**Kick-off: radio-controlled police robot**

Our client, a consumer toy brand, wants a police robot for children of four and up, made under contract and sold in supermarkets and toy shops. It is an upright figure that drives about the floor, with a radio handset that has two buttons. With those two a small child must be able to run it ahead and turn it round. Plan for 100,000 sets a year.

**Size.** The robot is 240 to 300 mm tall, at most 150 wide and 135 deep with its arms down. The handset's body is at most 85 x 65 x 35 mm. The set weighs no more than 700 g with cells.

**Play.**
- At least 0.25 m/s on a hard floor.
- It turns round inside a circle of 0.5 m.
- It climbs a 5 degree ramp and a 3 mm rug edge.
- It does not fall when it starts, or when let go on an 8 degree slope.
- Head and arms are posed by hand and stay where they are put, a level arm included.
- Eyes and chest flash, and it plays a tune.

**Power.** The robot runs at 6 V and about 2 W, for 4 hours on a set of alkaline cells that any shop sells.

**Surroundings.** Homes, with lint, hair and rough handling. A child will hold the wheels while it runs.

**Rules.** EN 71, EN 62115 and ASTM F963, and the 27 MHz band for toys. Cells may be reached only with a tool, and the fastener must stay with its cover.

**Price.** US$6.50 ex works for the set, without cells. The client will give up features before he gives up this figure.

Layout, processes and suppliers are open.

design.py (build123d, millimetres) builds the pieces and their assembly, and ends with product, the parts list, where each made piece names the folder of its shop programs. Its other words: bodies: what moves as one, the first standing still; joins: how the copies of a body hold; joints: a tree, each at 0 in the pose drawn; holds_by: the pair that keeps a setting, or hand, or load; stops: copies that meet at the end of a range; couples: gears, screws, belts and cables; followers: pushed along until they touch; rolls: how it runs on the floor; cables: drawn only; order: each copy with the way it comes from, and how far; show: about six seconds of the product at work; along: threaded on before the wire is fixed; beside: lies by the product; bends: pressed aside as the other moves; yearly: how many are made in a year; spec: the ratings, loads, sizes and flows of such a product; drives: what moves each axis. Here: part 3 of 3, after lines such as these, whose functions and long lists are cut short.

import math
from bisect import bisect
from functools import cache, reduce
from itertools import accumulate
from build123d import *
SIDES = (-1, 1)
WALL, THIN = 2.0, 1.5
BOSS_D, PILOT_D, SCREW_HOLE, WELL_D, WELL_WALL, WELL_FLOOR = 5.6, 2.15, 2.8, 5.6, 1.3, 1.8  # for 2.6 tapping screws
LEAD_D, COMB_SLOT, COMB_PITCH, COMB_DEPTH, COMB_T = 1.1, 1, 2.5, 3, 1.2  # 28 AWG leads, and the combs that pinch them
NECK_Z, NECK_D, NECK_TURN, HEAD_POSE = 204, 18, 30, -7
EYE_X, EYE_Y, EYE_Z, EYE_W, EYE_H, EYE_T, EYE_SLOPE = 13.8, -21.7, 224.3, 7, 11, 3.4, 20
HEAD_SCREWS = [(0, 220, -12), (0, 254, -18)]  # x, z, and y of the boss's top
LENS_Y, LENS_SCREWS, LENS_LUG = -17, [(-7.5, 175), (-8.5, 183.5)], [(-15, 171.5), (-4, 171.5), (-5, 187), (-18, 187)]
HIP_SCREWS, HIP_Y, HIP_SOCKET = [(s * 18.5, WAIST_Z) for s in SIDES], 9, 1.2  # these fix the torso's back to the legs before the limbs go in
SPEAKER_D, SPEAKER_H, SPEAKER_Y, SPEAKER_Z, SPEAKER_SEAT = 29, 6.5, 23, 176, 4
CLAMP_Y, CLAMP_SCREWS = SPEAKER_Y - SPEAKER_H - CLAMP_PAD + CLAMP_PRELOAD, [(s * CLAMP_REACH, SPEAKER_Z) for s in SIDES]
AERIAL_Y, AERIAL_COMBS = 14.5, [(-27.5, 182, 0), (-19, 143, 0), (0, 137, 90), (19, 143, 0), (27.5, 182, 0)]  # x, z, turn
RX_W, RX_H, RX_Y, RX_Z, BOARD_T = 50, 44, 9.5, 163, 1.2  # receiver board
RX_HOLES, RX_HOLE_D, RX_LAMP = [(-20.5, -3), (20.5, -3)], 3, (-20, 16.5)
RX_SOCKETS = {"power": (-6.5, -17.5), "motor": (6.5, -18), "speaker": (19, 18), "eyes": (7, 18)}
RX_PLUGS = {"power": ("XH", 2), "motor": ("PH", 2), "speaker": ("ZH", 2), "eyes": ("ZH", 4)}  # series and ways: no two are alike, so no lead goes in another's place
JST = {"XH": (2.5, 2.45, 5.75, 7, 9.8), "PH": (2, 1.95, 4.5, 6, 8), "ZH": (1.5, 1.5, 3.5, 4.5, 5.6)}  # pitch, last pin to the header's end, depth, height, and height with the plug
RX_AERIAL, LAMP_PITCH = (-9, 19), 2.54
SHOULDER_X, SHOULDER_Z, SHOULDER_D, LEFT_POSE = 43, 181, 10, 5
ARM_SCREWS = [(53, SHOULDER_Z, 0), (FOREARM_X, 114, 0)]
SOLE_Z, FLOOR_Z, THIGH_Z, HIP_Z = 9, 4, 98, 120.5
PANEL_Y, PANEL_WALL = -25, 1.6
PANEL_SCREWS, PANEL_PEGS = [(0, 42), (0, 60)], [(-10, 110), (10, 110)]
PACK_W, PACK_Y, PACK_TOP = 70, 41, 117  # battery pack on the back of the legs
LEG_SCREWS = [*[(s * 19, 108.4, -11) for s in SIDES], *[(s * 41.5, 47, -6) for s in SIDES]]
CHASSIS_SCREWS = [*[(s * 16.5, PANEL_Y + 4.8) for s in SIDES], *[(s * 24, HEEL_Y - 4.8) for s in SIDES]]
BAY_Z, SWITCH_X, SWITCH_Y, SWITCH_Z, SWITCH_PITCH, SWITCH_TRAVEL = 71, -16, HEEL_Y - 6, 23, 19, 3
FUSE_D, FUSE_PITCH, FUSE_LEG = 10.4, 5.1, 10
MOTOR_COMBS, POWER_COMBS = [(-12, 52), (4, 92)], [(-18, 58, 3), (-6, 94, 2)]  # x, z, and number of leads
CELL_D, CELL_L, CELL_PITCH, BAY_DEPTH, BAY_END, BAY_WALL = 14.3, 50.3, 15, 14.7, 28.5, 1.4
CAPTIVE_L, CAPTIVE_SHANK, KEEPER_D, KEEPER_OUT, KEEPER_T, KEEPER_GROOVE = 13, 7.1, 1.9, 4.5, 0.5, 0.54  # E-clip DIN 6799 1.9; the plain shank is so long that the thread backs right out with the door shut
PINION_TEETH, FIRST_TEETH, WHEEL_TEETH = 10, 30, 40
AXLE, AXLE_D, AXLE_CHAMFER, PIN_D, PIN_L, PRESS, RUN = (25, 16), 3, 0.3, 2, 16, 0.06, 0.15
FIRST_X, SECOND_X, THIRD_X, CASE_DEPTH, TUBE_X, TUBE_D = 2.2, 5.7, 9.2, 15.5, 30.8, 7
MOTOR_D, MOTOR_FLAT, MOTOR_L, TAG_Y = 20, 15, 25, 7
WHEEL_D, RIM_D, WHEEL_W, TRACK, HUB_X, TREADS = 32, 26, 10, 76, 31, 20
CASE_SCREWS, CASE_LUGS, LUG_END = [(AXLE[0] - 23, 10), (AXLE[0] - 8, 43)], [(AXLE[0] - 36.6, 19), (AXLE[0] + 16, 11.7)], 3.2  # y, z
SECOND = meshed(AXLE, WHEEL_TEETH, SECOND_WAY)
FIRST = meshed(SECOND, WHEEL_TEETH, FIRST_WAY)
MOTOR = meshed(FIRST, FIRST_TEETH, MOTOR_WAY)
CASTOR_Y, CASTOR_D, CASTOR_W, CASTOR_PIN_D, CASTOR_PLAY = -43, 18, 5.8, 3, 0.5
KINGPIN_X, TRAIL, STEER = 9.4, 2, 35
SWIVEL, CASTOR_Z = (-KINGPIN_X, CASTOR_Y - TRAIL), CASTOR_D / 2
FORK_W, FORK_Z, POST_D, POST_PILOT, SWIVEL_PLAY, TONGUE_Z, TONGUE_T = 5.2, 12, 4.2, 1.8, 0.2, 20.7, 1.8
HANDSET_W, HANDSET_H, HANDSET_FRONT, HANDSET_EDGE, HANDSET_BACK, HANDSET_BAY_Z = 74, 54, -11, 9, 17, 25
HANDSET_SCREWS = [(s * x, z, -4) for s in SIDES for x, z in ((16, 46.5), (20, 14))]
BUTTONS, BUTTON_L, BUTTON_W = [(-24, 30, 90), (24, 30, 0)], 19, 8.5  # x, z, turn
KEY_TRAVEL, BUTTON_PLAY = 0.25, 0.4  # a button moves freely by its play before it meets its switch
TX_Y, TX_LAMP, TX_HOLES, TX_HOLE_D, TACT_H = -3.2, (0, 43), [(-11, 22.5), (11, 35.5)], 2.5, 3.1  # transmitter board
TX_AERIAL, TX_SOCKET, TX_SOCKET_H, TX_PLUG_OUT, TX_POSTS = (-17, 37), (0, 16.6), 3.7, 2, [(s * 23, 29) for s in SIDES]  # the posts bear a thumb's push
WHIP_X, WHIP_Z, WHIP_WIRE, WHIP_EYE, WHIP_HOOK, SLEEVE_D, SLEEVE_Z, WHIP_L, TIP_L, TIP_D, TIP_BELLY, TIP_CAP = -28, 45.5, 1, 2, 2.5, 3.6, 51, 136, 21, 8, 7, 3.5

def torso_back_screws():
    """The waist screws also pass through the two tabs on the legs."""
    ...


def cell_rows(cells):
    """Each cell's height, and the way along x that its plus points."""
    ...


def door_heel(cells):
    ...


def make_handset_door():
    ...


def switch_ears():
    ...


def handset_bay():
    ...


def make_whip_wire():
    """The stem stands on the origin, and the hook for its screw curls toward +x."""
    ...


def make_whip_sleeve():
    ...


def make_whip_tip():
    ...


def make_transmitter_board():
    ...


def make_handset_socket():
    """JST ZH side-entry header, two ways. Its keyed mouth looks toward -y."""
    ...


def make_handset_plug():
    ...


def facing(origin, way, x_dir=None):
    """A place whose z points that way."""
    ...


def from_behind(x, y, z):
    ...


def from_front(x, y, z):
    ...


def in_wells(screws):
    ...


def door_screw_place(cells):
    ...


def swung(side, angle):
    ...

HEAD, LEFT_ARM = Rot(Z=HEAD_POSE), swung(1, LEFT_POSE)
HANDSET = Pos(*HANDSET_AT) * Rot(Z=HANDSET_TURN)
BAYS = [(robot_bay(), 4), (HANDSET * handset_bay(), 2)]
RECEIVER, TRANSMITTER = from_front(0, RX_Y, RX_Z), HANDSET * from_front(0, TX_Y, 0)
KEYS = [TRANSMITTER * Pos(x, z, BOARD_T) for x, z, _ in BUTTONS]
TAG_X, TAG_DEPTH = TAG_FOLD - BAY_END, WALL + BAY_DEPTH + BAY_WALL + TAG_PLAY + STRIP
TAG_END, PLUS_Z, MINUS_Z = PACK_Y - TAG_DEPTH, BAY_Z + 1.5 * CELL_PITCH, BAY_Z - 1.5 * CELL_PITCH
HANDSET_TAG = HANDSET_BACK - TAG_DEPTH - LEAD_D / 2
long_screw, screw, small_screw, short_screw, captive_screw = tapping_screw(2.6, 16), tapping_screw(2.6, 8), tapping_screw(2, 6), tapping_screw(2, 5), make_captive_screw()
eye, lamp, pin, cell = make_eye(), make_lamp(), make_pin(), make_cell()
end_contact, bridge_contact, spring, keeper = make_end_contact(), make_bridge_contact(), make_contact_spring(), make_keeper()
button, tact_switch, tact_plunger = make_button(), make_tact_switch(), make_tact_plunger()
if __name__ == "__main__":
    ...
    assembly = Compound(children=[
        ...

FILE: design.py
        HANDSET * handset_bay() * make_handset_door(),  # Handset door-1
        TRANSMITTER * make_transmitter_board(),  # Transmitter board-1
        TRANSMITTER * Pos(*TX_LAMP, BOARD_T) * lamp,  # Handset lamp-1
        TRANSMITTER * Pos(*TX_SOCKET, BOARD_T) * make_handset_socket(),  # Handset socket-1
        TRANSMITTER * Pos(*TX_SOCKET, BOARD_T) * make_handset_plug(),  # Handset plug-1
        *[place * tact_switch for place in KEYS],  # Tact switch
        *[place * tact_plunger for place in KEYS],  # Tact plunger
        *[place * Pos(Z=TACT_H + BUTTON_PLAY) * Rot(Z=turn) * button for place, (_, _, turn) in zip(KEYS, BUTTONS)],  # Button
        HANDSET * Pos(WHIP_X, 0, WHIP_Z) * make_whip_wire(),  # Whip wire-1
        HANDSET * Pos(WHIP_X, 0, SLEEVE_Z) * make_whip_sleeve(),  # Whip sleeve-1
        HANDSET * Pos(WHIP_X, 0, WHIP_Z + WHIP_L - TIP_L + TIP_CAP) * make_whip_tip(),  # Whip tip-1
        *[HEAD * place * screw for place in in_wells(HEAD_SCREWS)],  # Head screw
        *[swung(s, LEFT_POSE) * from_behind(s * x, y + WELL_FLOOR, z) * screw for s in SIDES for x, z, y in ARM_SCREWS],  # Arm screw
        *[place * screw for place in in_wells(torso_back_screws()[:-2])],  # Torso screw
        *[place * long_screw for place in in_wells(torso_back_screws()[-2:])],  # Waist screw
        *[from_front(x, 0, z) * long_screw for x, z in HIP_SCREWS],  # Hip screw
        *[place * screw for place in in_wells(LEG_SCREWS)],  # Leg screw
        *[facing((*at, SOLE_Z - WELL_FLOOR), (0, 0, -1)) * screw for at in CHASSIS_SCREWS],  # Chassis screw
        *[facing((-THIN, *at), (-1, 0, 0)) * screw for at in CASE_SCREWS],  # Gear case screw
        *[Pos(0, y, z + WALL) * screw for y, z in CASE_LUGS],  # Drive screw
        *[from_behind(x, PANEL_Y + WALL, z) * screw for x, z in PANEL_SCREWS],  # Panel screw
        *[from_behind(x, LENS_Y, z) * screw for x, z in LENS_SCREWS],  # Lens screw
        *[from_front(x, CLAMP_Y - THIN, z) * screw for x, z in CLAMP_SCREWS],  # Clamp screw
        *[RECEIVER * Pos(*at, BOARD_T) * screw for at in RX_HOLES],  # Receiver screw
        *[from_front(x, SWITCH_Y - 0.5, z) * short_screw for x, z in switch_ears()],  # Switch screw
        *[bay * door_screw_place(cells) * captive_screw for bay, cells in BAYS],  # Door screw
        *[bay * door_screw_place(cells) * Pos(Z=-CAPTIVE_SHANK - KEEPER_GROOVE) * keeper for bay, cells in BAYS],  # Keeper
        *[HANDSET * from_behind(x, TX_Y, z) * small_screw for x, z in TX_HOLES],  # Transmitter screw
        HANDSET * from_behind(WHIP_X + WHIP_EYE, WHIP_WIRE / 2, WHIP_Z) * screw,  # Whip screw-1
        *[HANDSET * place * small_screw for place in in_wells(HANDSET_SCREWS)],  # Handset screw
    ])


def copies(name, first, last=None):
    """Name-1 to Name-first, or Name-first to Name-last."""
    return [f"{name}-{k}" for k in (range(first, last + 1) if last else range(1, first + 1))]


def made(name, material, finish, **more):
    return {name: {"folder": name.lower().replace(" ", "_"), "material": material, "finish": finish, **more}}


def bought(names, what, **more):
    return {name: {"bought": what, **more} for name in names.split(", ")}


def put(names, way=None, travel=0, **more):
    names = names.split(", ") if isinstance(names, str) else names
    return {"put": names, **({"from": list(way), "travel": travel} if way else {}), **more}


def group(name, *steps):
    return {"group": name, "steps": list(steps)}


def spot(place, *point):
    return list((place * Pos(*point)).position)


def way_of(place, *direction):
    return list(Vector(spot(place, *direction)) - place.position)


def hinge(name, on, moves, at, axis, **more):
    return {"name": name, "type": "hinge", "on": on, "moves": moves, "at": list(at), "axis": list(axis), **more}


def lead(colour, *points, place=Location()):
    """A 28 AWG wire through these points. Those above the neck turn with the head."""
    stations = [("head", Vector(spot(HEAD, *p))) if p[2] > NECK_Z else ("frame", Vector(spot(place, *p))) for p in points]
    ways = [((stations[min(k + 1, len(points) - 1)][1] - p).normalized() if k + 1 < len(points) else Vector()) + ((p - stations[k - 1][1]).normalized() if k else Vector()) for k, (_, p) in enumerate(stations)]
    return {"d": LEAD_D, "finish": f"{colour} plastic", "through": [[name, list(p), list(way.normalized())] for (name, p), way in zip(stations, ways)]}


def at_plug(name, pole):
    """The bend by which a lead comes into this plug, from the board's nearer edge. pole: half pitches from its middle."""
    (x, z), (pitch, *_, mated) = RX_SOCKETS[name], JST[RX_PLUGS[name][0]]
    return [(x + pole * pitch / 2, RX_Y - BOARD_T - mated - out, RX_Z + z + math.copysign(aside, z)) for out, aside in ((6.5, 6.8), (4.2, 1.9), (0, 0))]


def in_comb(x, z, wall, slot=0, way=1):
    """The straight on which a lead passes up (way 1) or down through a comb that stands on this wall."""
    y = wall - math.copysign(1 + LEAD_D / 2, wall)
    return [(x + slot * COMB_PITCH, y, z + way * along) for along in (-3, 0, 3)]


def aerial_comb(k, way):
    x, z, turn = AERIAL_COMBS[k]
    return [(x + along, AERIAL_Y, z) if turn else (x, AERIAL_Y, z + way * along) for along in (-2, 0, 2)]


def handset_plug(pole):
    x, y, z = TX_SOCKET[0] + 0.75 * pole, TX_Y - BOARD_T - TX_SOCKET_H / 2, TX_SOCKET[1] - 3 - TX_PLUG_OUT
    return [(x - 5, y, z - 6 - pole), (x - 1.2, y, z - 4), (x, y, z)]


def bay_steps(place, cells, first):
    """Springs onto their contacts, and those into the bay. first: the numbers of its first end contact, bridge and spring."""
    out, steps = way_of(place, 0, 1, 0), []
    plates = [f"End contact-{first[0]}", *copies("Bridge contact", first[1], first[1] + cells - 2)]
    for k, (plate, (_, way)) in enumerate(zip(plates, cell_rows(cells))):
        steps += [group(f"sprung {plate}", put(plate), put(f"Contact spring-{first[2] + k}", way_of(place, way, 0, 0), 10)), put(f"@sprung {plate}", out, 25)]
    return [*steps, put(f"End contact-{first[0] + 1}", out, 25)]


def door_steps(name, k, place, cells):
    """A door gets its screw and clip, hooks in at its heel and swings shut. The screw hangs back on its shank until then."""
    heel = spot(place, 0, WALL, door_heel(cells) - 0.2)
    return [group(f"door {k}", put(name), put(f"Door screw-{k}", way_of(place, 0, 1, 0), 18), put(f"Keeper-{k}", way_of(place, -1, 0, 0), 40)),
            put(f"@door {k}", way_of(place, 0, math.sin(math.radians(35)), math.cos(math.radians(35))), 20, turn={"at": heel, "axis": way_of(place, -1, 0, 0), "angle": 35})]


UP, DOWN, AHEAD, BEHIND, TO_LEFT, TO_RIGHT = (0, 0, 1), (0, 0, -1), (0, -1, 0), (0, 1, 0), (1, 0, 0), (-1, 0, 0)
COMMANDS, BUTTON_TRAVEL = ("forward", "reverse"), BUTTON_PLAY + KEY_TRAVEL
HEADERS, PLUGS = ([f"{name} {half}-1" for name in ("Power", "Drive", "Sound", "Eye")] for half in ("socket", "plug"))
BAY_BACK, PANEL_BACK = PACK_Y - WALL - BAY_DEPTH - BAY_WALL, PANEL_Y + WALL
HANDSET_OUT, HANDSET_IN = way_of(HANDSET, 0, 1, 0), way_of(HANDSET, 0, -1, 0)
YELLOW, BLUE, BLACK, WHITE, SKIN = "#f7c51c plastic", "#1340c8 plastic", "#1c1c20 plastic", "#eef0ee plastic", "#ffab1e plastic"

product = {
    "name": "Radio-controlled toy police robot",
    "yearly": 100000,
    "pieces": {
        **made("Chassis", "ABS", WHITE), **made("Leg shell front", "ABS", BLUE), **made("Leg shell back", "ABS", BLUE), **made("Centre panel", "ABS", YELLOW), **made("Battery door", "ABS", BLUE),
        **made("Torso front", "ABS", YELLOW), **made("Torso back", "ABS", YELLOW), **made("Chest lens", "PC", "#27312b plastic"), **made("Chest badge", "ABS", "#77777f paint"), **made("Collar", "ABS", "#eeeef2 paint"),
        **made("Head front", "ABS", SKIN), **made("Head back", "ABS", SKIN), **made("Cap peak", "ABS", BLACK), **made("Eye", "ABS", "#30180f plastic"),
        **made("Left arm front", "ABS", BLUE), **made("Left arm back", "ABS", BLUE), **made("Right arm front", "ABS", BLUE), **made("Right arm back", "ABS", BLUE),
        **made("Gear case", "acetal (POM)", BLACK), **made("Gear cover", "acetal (POM)", BLACK),
        **made("Motor pinion", "acetal (POM)", WHITE), **made("First gear", "PA6", WHITE), **made("Second gear", "acetal (POM)", WHITE), **made("Axle gear", "PA6", WHITE),
        **made("Axle", "cold-heading steel C10C", "nickel"), **made("Drive wheel", "PP", WHITE), **made("Idle wheel", "acetal (POM)", WHITE), **made("Tyre", "TPE", "black rubber"),
        **made("Swivel fork", "acetal (POM)", BLACK), **made("Steering wheel", "acetal (POM)", BLACK), **made("Loose steering wheel", "acetal (POM)", BLACK), **made("Steering pin", "cold-heading steel C10C", "nickel"),
        **made("Pawl", "PA6", WHITE, flexible=True), **made("Speaker clamp", "ABS", YELLOW, flexible=True),
        **made("End contact", "brass C260", "nickel", set=True), **made("Bridge contact", "brass C260", "nickel", set=True), **made("Contact spring", "spring steel", "nickel"),
        **made("Receiver board", "FR4", "green"), **made("Transmitter board", "FR4", "green"),
        **made("Handset front", "ABS", YELLOW), **made("Handset back", "ABS", YELLOW), **made("Handset door", "ABS", YELLOW), **made("Button", "ABS", BLUE),
        **made("Whip wire", "stainless spring steel 301", "stainless steel"), **made("Whip sleeve", "PVC", "#c8283c plastic"), **made("Whip tip", "ABS", BLUE),
        **bought("Motor", "brushed DC motor, 130 size, 6 V 1.5 W, knurled shaft", material="steel", finish="zinc steel", grams=16.6),
        **bought("Motor shaft", "brushed DC motor, 130 size, 6 V 1.5 W, knurled shaft", material="steel", finish="steel", grams=0.9),
        **bought("Capacitor", "ceramic disc capacitor 100 nF 50 V", material="ceramic", finish="#c8803c plastic", grams=0.2),
        **bought("Speaker", "speaker 29 mm 16 ohm 0.5 W", material="steel", finish="zinc steel", grams=6),
        **bought("Power switch", "panel slide switch 1P2T, 23 x 7.4, 30 V 2 A", material="steel", finish="zinc steel", grams=1.8),
        **bought("Switch slider", "panel slide switch 1P2T, 23 x 7.4, 30 V 2 A", material="PA6", finish=BLACK, grams=0.3),
        **bought("Fuse", "resettable fuse MF-R075, 60 V, holds 0.75 A", material="copper", finish="#d8b040 plastic", grams=0.5),
        **bought("Handset socket", "JST ZH header S2B-ZR-SM4A-TF, 1 A", material="PA6", finish=WHITE, grams=0.1), **bought("Handset plug", "JST ZH plug ZHR-2, 1 A", material="PA6", finish=WHITE, grams=0.05),
        **bought("Tact switch, Tact plunger", "tactile switch EVQQ2, 6.5 x 6 x 3.1, 15 V 20 mA", material="PA6", finish=BLACK, grams=0.1),
        **bought("Power socket", "JST XH header B2B-XH-A, 3 A", material="PA6", finish=WHITE, grams=0.2), **bought("Power plug", "JST XH plug XHP-2, 3 A", material="PA6", finish=WHITE, grams=0.2),
        **bought("Drive socket", "JST PH header B2B-PH-K, 2 A", material="PA6", finish=WHITE, grams=0.1), **bought("Drive plug", "JST PH plug PHR-2, 2 A", material="PA6", finish=WHITE, grams=0.1),
        **bought("Sound socket", "JST ZH header B2B-ZR, 1 A", material="PA6", finish=WHITE, grams=0.1), **bought("Sound plug", "JST ZH plug ZHR-2, 1 A", material="PA6", finish=WHITE, grams=0.05),
        **bought("Eye socket", "JST ZH header B4B-ZR, 1 A", material="PA6", finish=WHITE, grams=0.15), **bought("Eye plug", "JST ZH plug ZHR-4, 1 A", material="PA6", finish=WHITE, grams=0.1),
        **bought("Eye lamp, Chest lamp, Handset lamp", "LED 3", finish="#ffc8b4 plastic"), **bought("Cell", "CELL AA", grams=23),
        **bought("Neck ring", "ORING 18x1.5"), **bought("Shoulder ring", "ORING 10x1.5"), **bought("Keeper", "DIN6799 1.9"), **bought("Gear pin", "ISO2338 2x16"),
        **bought("Head screw, Arm screw, Torso screw, Leg screw, Panel screw, Chassis screw, Gear case screw, Drive screw, Clamp screw, Receiver screw, Lens screw, Whip screw", "TAPPING 2.6x8"),
        **bought("Transmitter screw, Handset screw", "TAPPING 2x6"), **bought("Waist screw, Hip screw", "TAPPING 2.6x16"), **bought("Switch screw", "TAPPING 2x5"),
        **bought("Door screw", "captive tapping screw 2.6 x 13", material="steel", finish="zinc steel", grams=0.55, threads=[{"male": True, "d": 2.6, "pitch": -1.17, "from": [0, 0, -CAPTIVE_SHANK - KEEPER_GROOVE], "to": [0, 0, -CAPTIVE_L]}]),
        **bought("Swivel screw", "flanged tapping screw 2.3 x 6", material="steel", finish="zinc steel", grams=0.4, threads=[{"male": True, "d": 2.3, "pitch": -1, "from": [0, 0, 0], "to": [0, 0, -6]}]),
    },
    "bodies": {
        "frame": ["Chassis-1"],
        "head": ["Head front-1", "Head back-1", "Cap peak-1", *copies("Eye", 2), *copies("Eye lamp", 2), *copies("Head screw", 2), "Neck ring-1"],
        "right arm": ["Right arm front-1", "Right arm back-1", *copies("Arm screw", 2), "Shoulder ring-1"],
        "left arm": ["Left arm front-1", "Left arm back-1", *copies("Arm screw", 3, 4), "Shoulder ring-2"],
        "axle": ["Axle-1", "Axle gear-1", "Drive wheel-1", "Tyre-2", "Pawl-1"], "idle wheel": ["Idle wheel-1", "Tyre-1"],
        "second gear": ["Second gear-1"], "first gear": ["First gear-1"], "rotor": ["Motor shaft-1", "Motor pinion-1"],
        "fork": ["Swivel fork-1", "Swivel screw-1"], "right castor": ["Loose steering wheel-1"], "left castor": ["Steering wheel-1", "Steering pin-1"],
        "slider": ["Switch slider-1"], "forward button": ["Button-1"], "reverse button": ["Button-2"], "forward key": ["Tact plunger-1"], "reverse key": ["Tact plunger-2"],
    },

    "joins": [
        ["Cap peak-1", "Head front-1", "glue"], ["Chest badge-1", "Torso front-1", "glue"], ["Collar-1", "Torso front-1", "glue"],
        *[[f"Eye-{k}", other, "glue"] for k in (1, 2) for other in ("Head front-1", f"Eye lamp-{k}")],
        ["Motor pinion-1", "Motor shaft-1", "press"], ["Axle gear-1", "Axle-1", "press"], ["Capacitor-1", "Motor-1", "solder"],
        ["Drive wheel-1", "Axle-1", "press"], ["Idle wheel-1", "Tyre-1", "press"], ["Drive wheel-1", "Tyre-2", "press"], ["Steering pin-1", "Steering wheel-1", "press"],
        ["Pawl-1", "Axle-1", "press"], *[[f"Keeper-{k}", f"Door screw-{k}", "snap"] for k in (1, 2)], ["Fuse-1", "End contact-2", "solder"], ["Handset plug-1", "Handset socket-1", "press"],
        *[[coil, plate, "solder"] for coil, plate in zip(copies("Contact spring", 6), ["End contact-1", *copies("Bridge contact", 3), "End contact-3", "Bridge contact-4"])],
        *[[part_copy, "Receiver board-1", "solder"] for part_copy in (*HEADERS, "Chest lamp-1")],
        *[[part_copy, "Transmitter board-1", "solder"] for part_copy in (*copies("Tact switch", 2), "Handset lamp-1", "Handset socket-1")],
        *[[*pair, "press"] for pair in zip(PLUGS, HEADERS)],
        ["Whip sleeve-1", "Whip wire-1", "glue"], ["Whip tip-1", "Whip sleeve-1", "glue"],
    ],
    "joints": [
        hinge("drive", "frame", "axle", (0, *AXLE), TO_LEFT), hinge("second gear", "frame", "second gear", (SECOND_X, *SECOND), TO_LEFT),
        hinge("first gear", "frame", "first gear", (FIRST_X, *FIRST), TO_LEFT), hinge("rotor", "frame", "rotor", (0, *MOTOR), TO_LEFT),
        hinge("swivel", "frame", "fork", (*SWIVEL, TONGUE_Z), UP, range=[-STEER, 0], holds_by="load"),
        # The idle wheel may run ahead of the axle, but the pawl lets it fall no way behind. Its turn is counted from the frame, and the loose nose wheel's from the fork
        hinge("idle wheel", "frame", "idle wheel", (-TRACK / 2, *AXLE), TO_LEFT),
        *[hinge(name, "fork", name, (s * CASTOR_W / 2, CASTOR_Y, CASTOR_Z), TO_LEFT) for name, s in (("right castor", -1), ("left castor", 1))],
        hinge("neck", "frame", "head", (0, 0, NECK_Z), UP, range=[-NECK_TURN - HEAD_POSE, NECK_TURN - HEAD_POSE], holds_by=["Neck ring-1", "Torso front-1"]),
        hinge("right shoulder", "frame", "right arm", (-SHOULDER_X, 0, SHOULDER_Z), TO_RIGHT, holds_by=["Shoulder ring-1", "Torso front-1"]),
        hinge("left shoulder", "frame", "left arm", (SHOULDER_X, 0, SHOULDER_Z), TO_RIGHT, holds_by=["Shoulder ring-2", "Torso front-1"]),
        {"name": "power", "type": "slide", "on": "frame", "moves": "slider", "at": [SWITCH_X, SWITCH_Y, SWITCH_Z], "axis": list(TO_LEFT), "range": [0, SWITCH_TRAVEL], "holds_by": ["Switch slider-1", "Power switch-1"]},
        *[{"name": name, "type": "slide", "on": "frame", "moves": f"{name} button", "at": spot(key, 0, 0, TACT_H), "axis": HANDSET_OUT, "range": [0, BUTTON_TRAVEL], "holds_by": "hand"} for name, key in zip(COMMANDS, KEYS)],
        *[{"name": f"{name} key", "type": "slide", "on": "frame", "moves": f"{name} key", "at": spot(key, 0, 0, TACT_H), "axis": HANDSET_OUT, "range": [0, KEY_TRAVEL]} for name, key in zip(COMMANDS, KEYS)],
    ],
    "followers": [{"joint": f"{name} key", "between": [f"Tact plunger-{k}", f"Button-{k}"], "toward": -1} for k, name in enumerate(COMMANDS, 1)],
    "stops": [
        *[{"joint": "swivel", "at": at, "between": ["Steering wheel-1", "Chassis-1"]} for at in (-STEER, 0)],
        {"joint": "neck", "at": -NECK_TURN - HEAD_POSE, "between": ["Head front-1", "Torso front-1"]}, {"joint": "neck", "at": NECK_TURN - HEAD_POSE, "between": ["Head back-1", "Torso back-1"]},
    ],
    "bends": [["Pawl-1", "Idle wheel-1"]],
    "couples": [
        {"follows": "second gear", "drive": "drive", "ratio": -WHEEL_TEETH / PINION_TEETH, "between": ["Second gear-1", "Axle gear-1"]},
        {"follows": "first gear", "drive": "second gear", "ratio": -WHEEL_TEETH / PINION_TEETH, "between": ["First gear-1", "Second gear-1"]},
        {"follows": "rotor", "drive": "first gear", "ratio": -FIRST_TEETH / PINION_TEETH, "between": ["Motor pinion-1", "First gear-1"]},
    ],
    # The motor gives 1 mN m at 4,500 rpm and, with the bridge's drop, 1.8 mN m stalled; the gears pass 73% of it. The two tyres slip at about 45 mN m.
    # The bridge has a soft start: the motor's voltage rises over 0.55 s, which gives 0.8 m/s2; the nose would lift at 1.7. Top speed is 0.29 m/s.
    "drives": [{"joint": "drive", "by": ["Motor-1", "Motor shaft-1"], "rated": 0.034, "peak": 0.063, "speed": 564}],
    "rolls": {"along": list(AHEAD), "wheels": [["drive", "Tyre-2"], ["idle wheel", "Tyre-1"], ["right castor", "Loose steering wheel-1"], ["left castor", "Steering wheel-1"]], "driven_by": "drive"},
    "beside": ["Handset front-1", "Handset back-1"],
    # Robot, 6 V rail: four AA cells, 0.7 A at most, through a 0.75 A resettable fuse on the plus tag, the 2 A slide switch, the XH power plug and a polarity guard. The switch is the only hard stop.
    #   Motor, 0.1 to 0.2 A running and 0.5 A stalled: the board's 0.2 A resettable fuse, which opens on a held wheel, and its 4 A MOSFET bridge, by the PH drive plug.
    # Robot, 3.3 V rail: the board's regulator, 15 mA. It feeds the 27 MHz detector, the decoder and the sound chip. The aerial is a wire in five combs round the torso's back.
    #   Speaker, 16 ohm, 0.2 A: the sound chip's transistor, by the two-way ZH sound plug. Eye lamps, 4 mA each: a transistor, by the four-way ZH eye plug and through the neck. The chest lamp sits on the board.
    # Handset, 3 V rail: two AA cells, 30 mA, by a keyed plug to the transmitter board's polarity guard and fuse; its leads let the halves lie open side by side. One lead goes on to the whip's screw.
    "cables": [
        lead("red", (TAG_X - 1.5, TAG_END - 2.25, PLUS_Z - FUSE_PITCH), (-29.5, 19.5, 83), (-26, 19.5, 74), *in_comb(*POWER_COMBS[0][:2], BAY_BACK, -1, -1), (-20.5, 21, 40), (SWITCH_X + 1, 25, 31), (SWITCH_X + 4, SWITCH_Y - 10, SWITCH_Z + 0.5)),
        lead("red", (SWITCH_X, SWITCH_Y - 10, SWITCH_Z + 0.5), (-17.5, 27, 27), (-18, 21, 38), *in_comb(*POWER_COMBS[0][:2], BAY_BACK), (-12, 20.5, 76), *in_comb(*POWER_COMBS[1][:2], BAY_BACK, -0.5), (-6, 12, 107), (-4, 3, 115), (-4, 2, 124), (-6, -3.5, 132), *at_plug("power", -1)),
        lead("black", (TAG_X - 1, TAG_END - LEAD_D / 2, MINUS_Z), (-23, 19, MINUS_Z - 0.5), (-17.5, 19, MINUS_Z + 1.5), *in_comb(*POWER_COMBS[0][:2], BAY_BACK, 1), (-9.5, 20.5, 76), *in_comb(*POWER_COMBS[1][:2], BAY_BACK, 0.5), (-3.5, 12, 107), (-2, 3, 115), (-2, 2, 124), (-4, -3.5, 132), *at_plug("power", 1)),
        *[lead(colour, (-MOTOR_L - 4, MOTOR[0] + s * TAG_Y, MOTOR[1]), (-MOTOR_L - 6, MOTOR[0] + s * TAG_Y, MOTOR[1] + 5), (-27, MOTOR[0] + s * 4 - 3, 45), (-16 + s, -12, 45 + s), *in_comb(*MOTOR_COMBS[0], PANEL_BACK, s / 2), (-5 + s, -18, 73), *in_comb(*MOTOR_COMBS[1], PANEL_BACK, s / 2),
               (3 + s, -12, 105), (3 + s, -3, 115), (3 + s, -2.5, 124), (5 + s, -4.5, 132), *at_plug("motor", s)) for s, colour in zip(SIDES, ("yellow", "green"))],
        *[lead("white", (5 + 2 * s, SPEAKER_Y - 3.2, SPEAKER_Z + 8), (8 + 2 * s, 15, 188.5), (13 + s, 8, 191), (17 + s, -1.5, 191), *at_plug("speaker", s)) for s in SIDES],
        *[lead(colour, (e * EYE_X + s * LAMP_PITCH / 2, EYE_Y + 5, EYE_Z), (e * 12 + s * LAMP_PITCH / 2, EYE_Y + 11, EYE_Z - 2), (e * 6 + s, -3, 213), (e * 2.4 + s, -1.5, 206), (2.5 + e * 2 + s, -2.5, 195), *at_plug("eyes", 2 * e + s))
          for e in SIDES for s, colour in zip(SIDES, ("orange", "black"))],
        lead("blue", (RX_AERIAL[0], RX_Y, RX_Z + RX_AERIAL[1]), (RX_AERIAL[0] - 2, 12.5, 185), (-19, 14, 189), (-25, AERIAL_Y, 188), *aerial_comb(0, -1), (-26.5, 14, 174), (-25, 14, 167), (-25, 13.5, 158), (-21.5, 14, 150), *aerial_comb(1, -1), (-13, AERIAL_Y, 137),
             *aerial_comb(2, 1), (13, AERIAL_Y, 137), *aerial_comb(3, 1), (21.5, 14, 150), (25, 13.5, 158), (25, 14, 167), (26.5, 14, 174), *aerial_comb(4, 1)),
        lead("red", (TAG_X - 1, HANDSET_TAG, HANDSET_BAY_Z + CELL_PITCH / 2), (-31, HANDSET_TAG, 29.5), (-32, HANDSET_TAG, 21), (-32, -4, 13), (-28, -6.5, 6), (-18, -6.5, 7), *handset_plug(-1), place=HANDSET),
        lead("black", (TAG_X - 1, HANDSET_TAG, HANDSET_BAY_Z - CELL_PITCH / 2), (-29, -3, 13), (-27, -3.5, 6), (-20, -4, 4), (-12, -5.5, 4), *handset_plug(1), place=HANDSET),
        lead("white", (TX_AERIAL[0], TX_Y, TX_AERIAL[1]), (-19, -2.3, 40), (-23, -1.2, 42.3), (WHIP_X + WHIP_EYE + 1.4, 0, WHIP_Z - 1.4), place=HANDSET),
    ],
    "order": [
        group("drive unit",
              put("Gear case-1"), group("motor", put("Motor-1, Motor shaft-1"), put("Motor pinion-1", TO_LEFT, 12)), put("@motor", TO_LEFT, 40), put(copies("Gear pin", 2), TO_LEFT, 20),
              put("First gear-1", TO_LEFT, 20), put("Second gear-1", TO_LEFT, 20), group("axle", put("Axle-1"), put("Axle gear-1", TO_RIGHT, 62)), put("@axle", TO_LEFT, 70),
              put("Gear cover-1", TO_LEFT, 45), put(copies("Gear case screw", 2), TO_RIGHT, 40), put("Capacitor-1", UP, 20),
              *[step for k, name, way in ((2, "Drive wheel", TO_LEFT), (1, "Idle wheel", TO_RIGHT)) for step in (group(f"wheel {k}", put(f"{name}-1"), put(f"Tyre-{k}", way, 15)), put(f"@wheel {k}", way, 15))],
              put("Pawl-1", TO_RIGHT, 8)),
        group("castor", put("Swivel fork-1"), put("Steering pin-1", TO_RIGHT, 25), put("Loose steering wheel-1", TO_LEFT, 20), put("Steering wheel-1", TO_LEFT, 15)),
        group("front of legs", put("Leg shell front-1"), put("Centre panel-1", AHEAD, 40), put(copies("Panel screw", 2), BEHIND, 30)),
        group("back of legs", put("Leg shell back-1"), *bay_steps(*BAYS[0], (1, 1, 1)), put("Power switch-1, Switch slider-1", AHEAD, 50), put(copies("Switch screw", 2), AHEAD, 50), put("Fuse-1", AHEAD, 35)),
        group("head", put("Head front-1"), *[step for k in (1, 2) for step in (group(f"eye {k}", put(f"Eye-{k}"), put(f"Eye lamp-{k}", way_of(HEAD, *BEHIND), 10)), put(f"@eye {k}", way_of(HEAD, *AHEAD), 20))],
              put("Head back-1", way_of(HEAD, *BEHIND), 25), put(copies("Head screw", 2), way_of(HEAD, *BEHIND), 60), put("Cap peak-1", DOWN, 60), put("Neck ring-1", DOWN, 8)),
        *[group(f"{arm.lower()} arm", put(f"{arm} arm front-1"), put(f"{arm} arm back-1", way_of(place, *BEHIND), 10), put(copies("Arm screw", 2 * k - 1, 2 * k), way_of(place, *BEHIND), 25), put(f"Shoulder ring-{k}", way, 8))
          for arm, k, place, way in (("Right", 1, Location(), TO_LEFT), ("Left", 2, LEFT_ARM, TO_RIGHT))],
        group("receiver", put("Receiver board-1"), put([*HEADERS, "Chest lamp-1"], AHEAD, 12)),
        group("back", put("Torso back-1"), put("Speaker-1", AHEAD, 40), put("Speaker clamp-1", AHEAD, 35), put(copies("Clamp screw", 2), AHEAD, 35), put("@receiver", AHEAD, 30), put(copies("Receiver screw", 2), AHEAD, 30)),
        group("chest", put("Torso front-1"), put("Chest lens-1", BEHIND, 35), put(copies("Lens screw", 2), BEHIND, 30), put("Chest badge-1, Collar-1", AHEAD, 20)),
        put("Chassis-1"), put("@castor", DOWN, 30), put("Swivel screw-1", UP, 15), put("@drive unit", UP, 40), put(copies("Drive screw", 2), UP, 45),
        # The motor's leads are pressed into the combs of the open front shell, before the back one closes the legs
        put("@front of legs", UP, 50), put(copies("Chassis screw", 2), DOWN, 20), put("@back of legs", BEHIND, 65), put(copies("Leg screw", 4), BEHIND, 60), put(copies("Chassis screw", 3, 4), DOWN, 20),
        put("@back", BEHIND, 50), put(copies("Hip screw", 2), AHEAD, 40), put(PLUGS[:3], AHEAD, 20), put("@head", AHEAD, 50), put("Eye plug-1", AHEAD, 20), put("@right arm", AHEAD, 45), put("@left arm", AHEAD, 45),
        put("@chest", AHEAD, 50), put([*copies("Torso screw", 4), *copies("Waist screw", 2)], BEHIND, 55),
        put(copies("Cell", 4), BEHIND, 25), *door_steps("Battery door-1", 1, *BAYS[0]),
        group("transmitter", put("Transmitter board-1"), put("Tact switch-1, Tact plunger-1", HANDSET_IN, 10), put("Tact switch-2, Tact plunger-2", HANDSET_IN, 10), put("Handset lamp-1, Handset socket-1", HANDSET_IN, 10)),
        group("whip", put("Whip wire-1"), put("Whip sleeve-1", UP, 125), put("Whip tip-1", UP, 25)),
        group("handset back", put("Handset back-1"), *bay_steps(*BAYS[1], (3, 4, 5))),
        put("Handset front-1", UP, 60), put(copies("Button", 2), HANDSET_OUT, 20), put("@transmitter", HANDSET_OUT, 20), put(copies("Transmitter screw", 2), HANDSET_OUT, 15),
        put("@whip", HANDSET_OUT, 10), put("Whip screw-1", HANDSET_OUT, 15), put("Handset plug-1", path=[[0, 0, -5], way_of(HANDSET, 0, 15, 0)]), put("@handset back", HANDSET_OUT, 15), put(copies("Handset screw", 4), HANDSET_OUT, 30),
        put(copies("Cell", 5, 6), HANDSET_OUT, 20), *door_steps("Handset door-1", 2, *BAYS[1]),
    ],
    "show": [
        {"move": {"power": SWITCH_TRAVEL, "right shoulder": 85, "neck": 30}, "seconds": 1.2}, {"light": True, "move": {"forward": BUTTON_TRAVEL}, "seconds": 0.3},
        {"move": {"drive": 800}, "seconds": 1.6, "steady": True},
        {"move": {"forward": 0, "reverse": BUTTON_TRAVEL, "swivel": -STEER, "left shoulder": 70, "right shoulder": -20, "neck": -20}, "seconds": 1.1},
        {"move": {"drive": 0}, "seconds": 1.6, "steady": True},
        {"move": {"reverse": 0, "swivel": 0, "left shoulder": 0, "right shoulder": 0, "neck": 0}, "seconds": 0.8},
    ],
    "spec": {"grams": 595, "volts": 6, "watts": 2, "run_hours": 4},
}
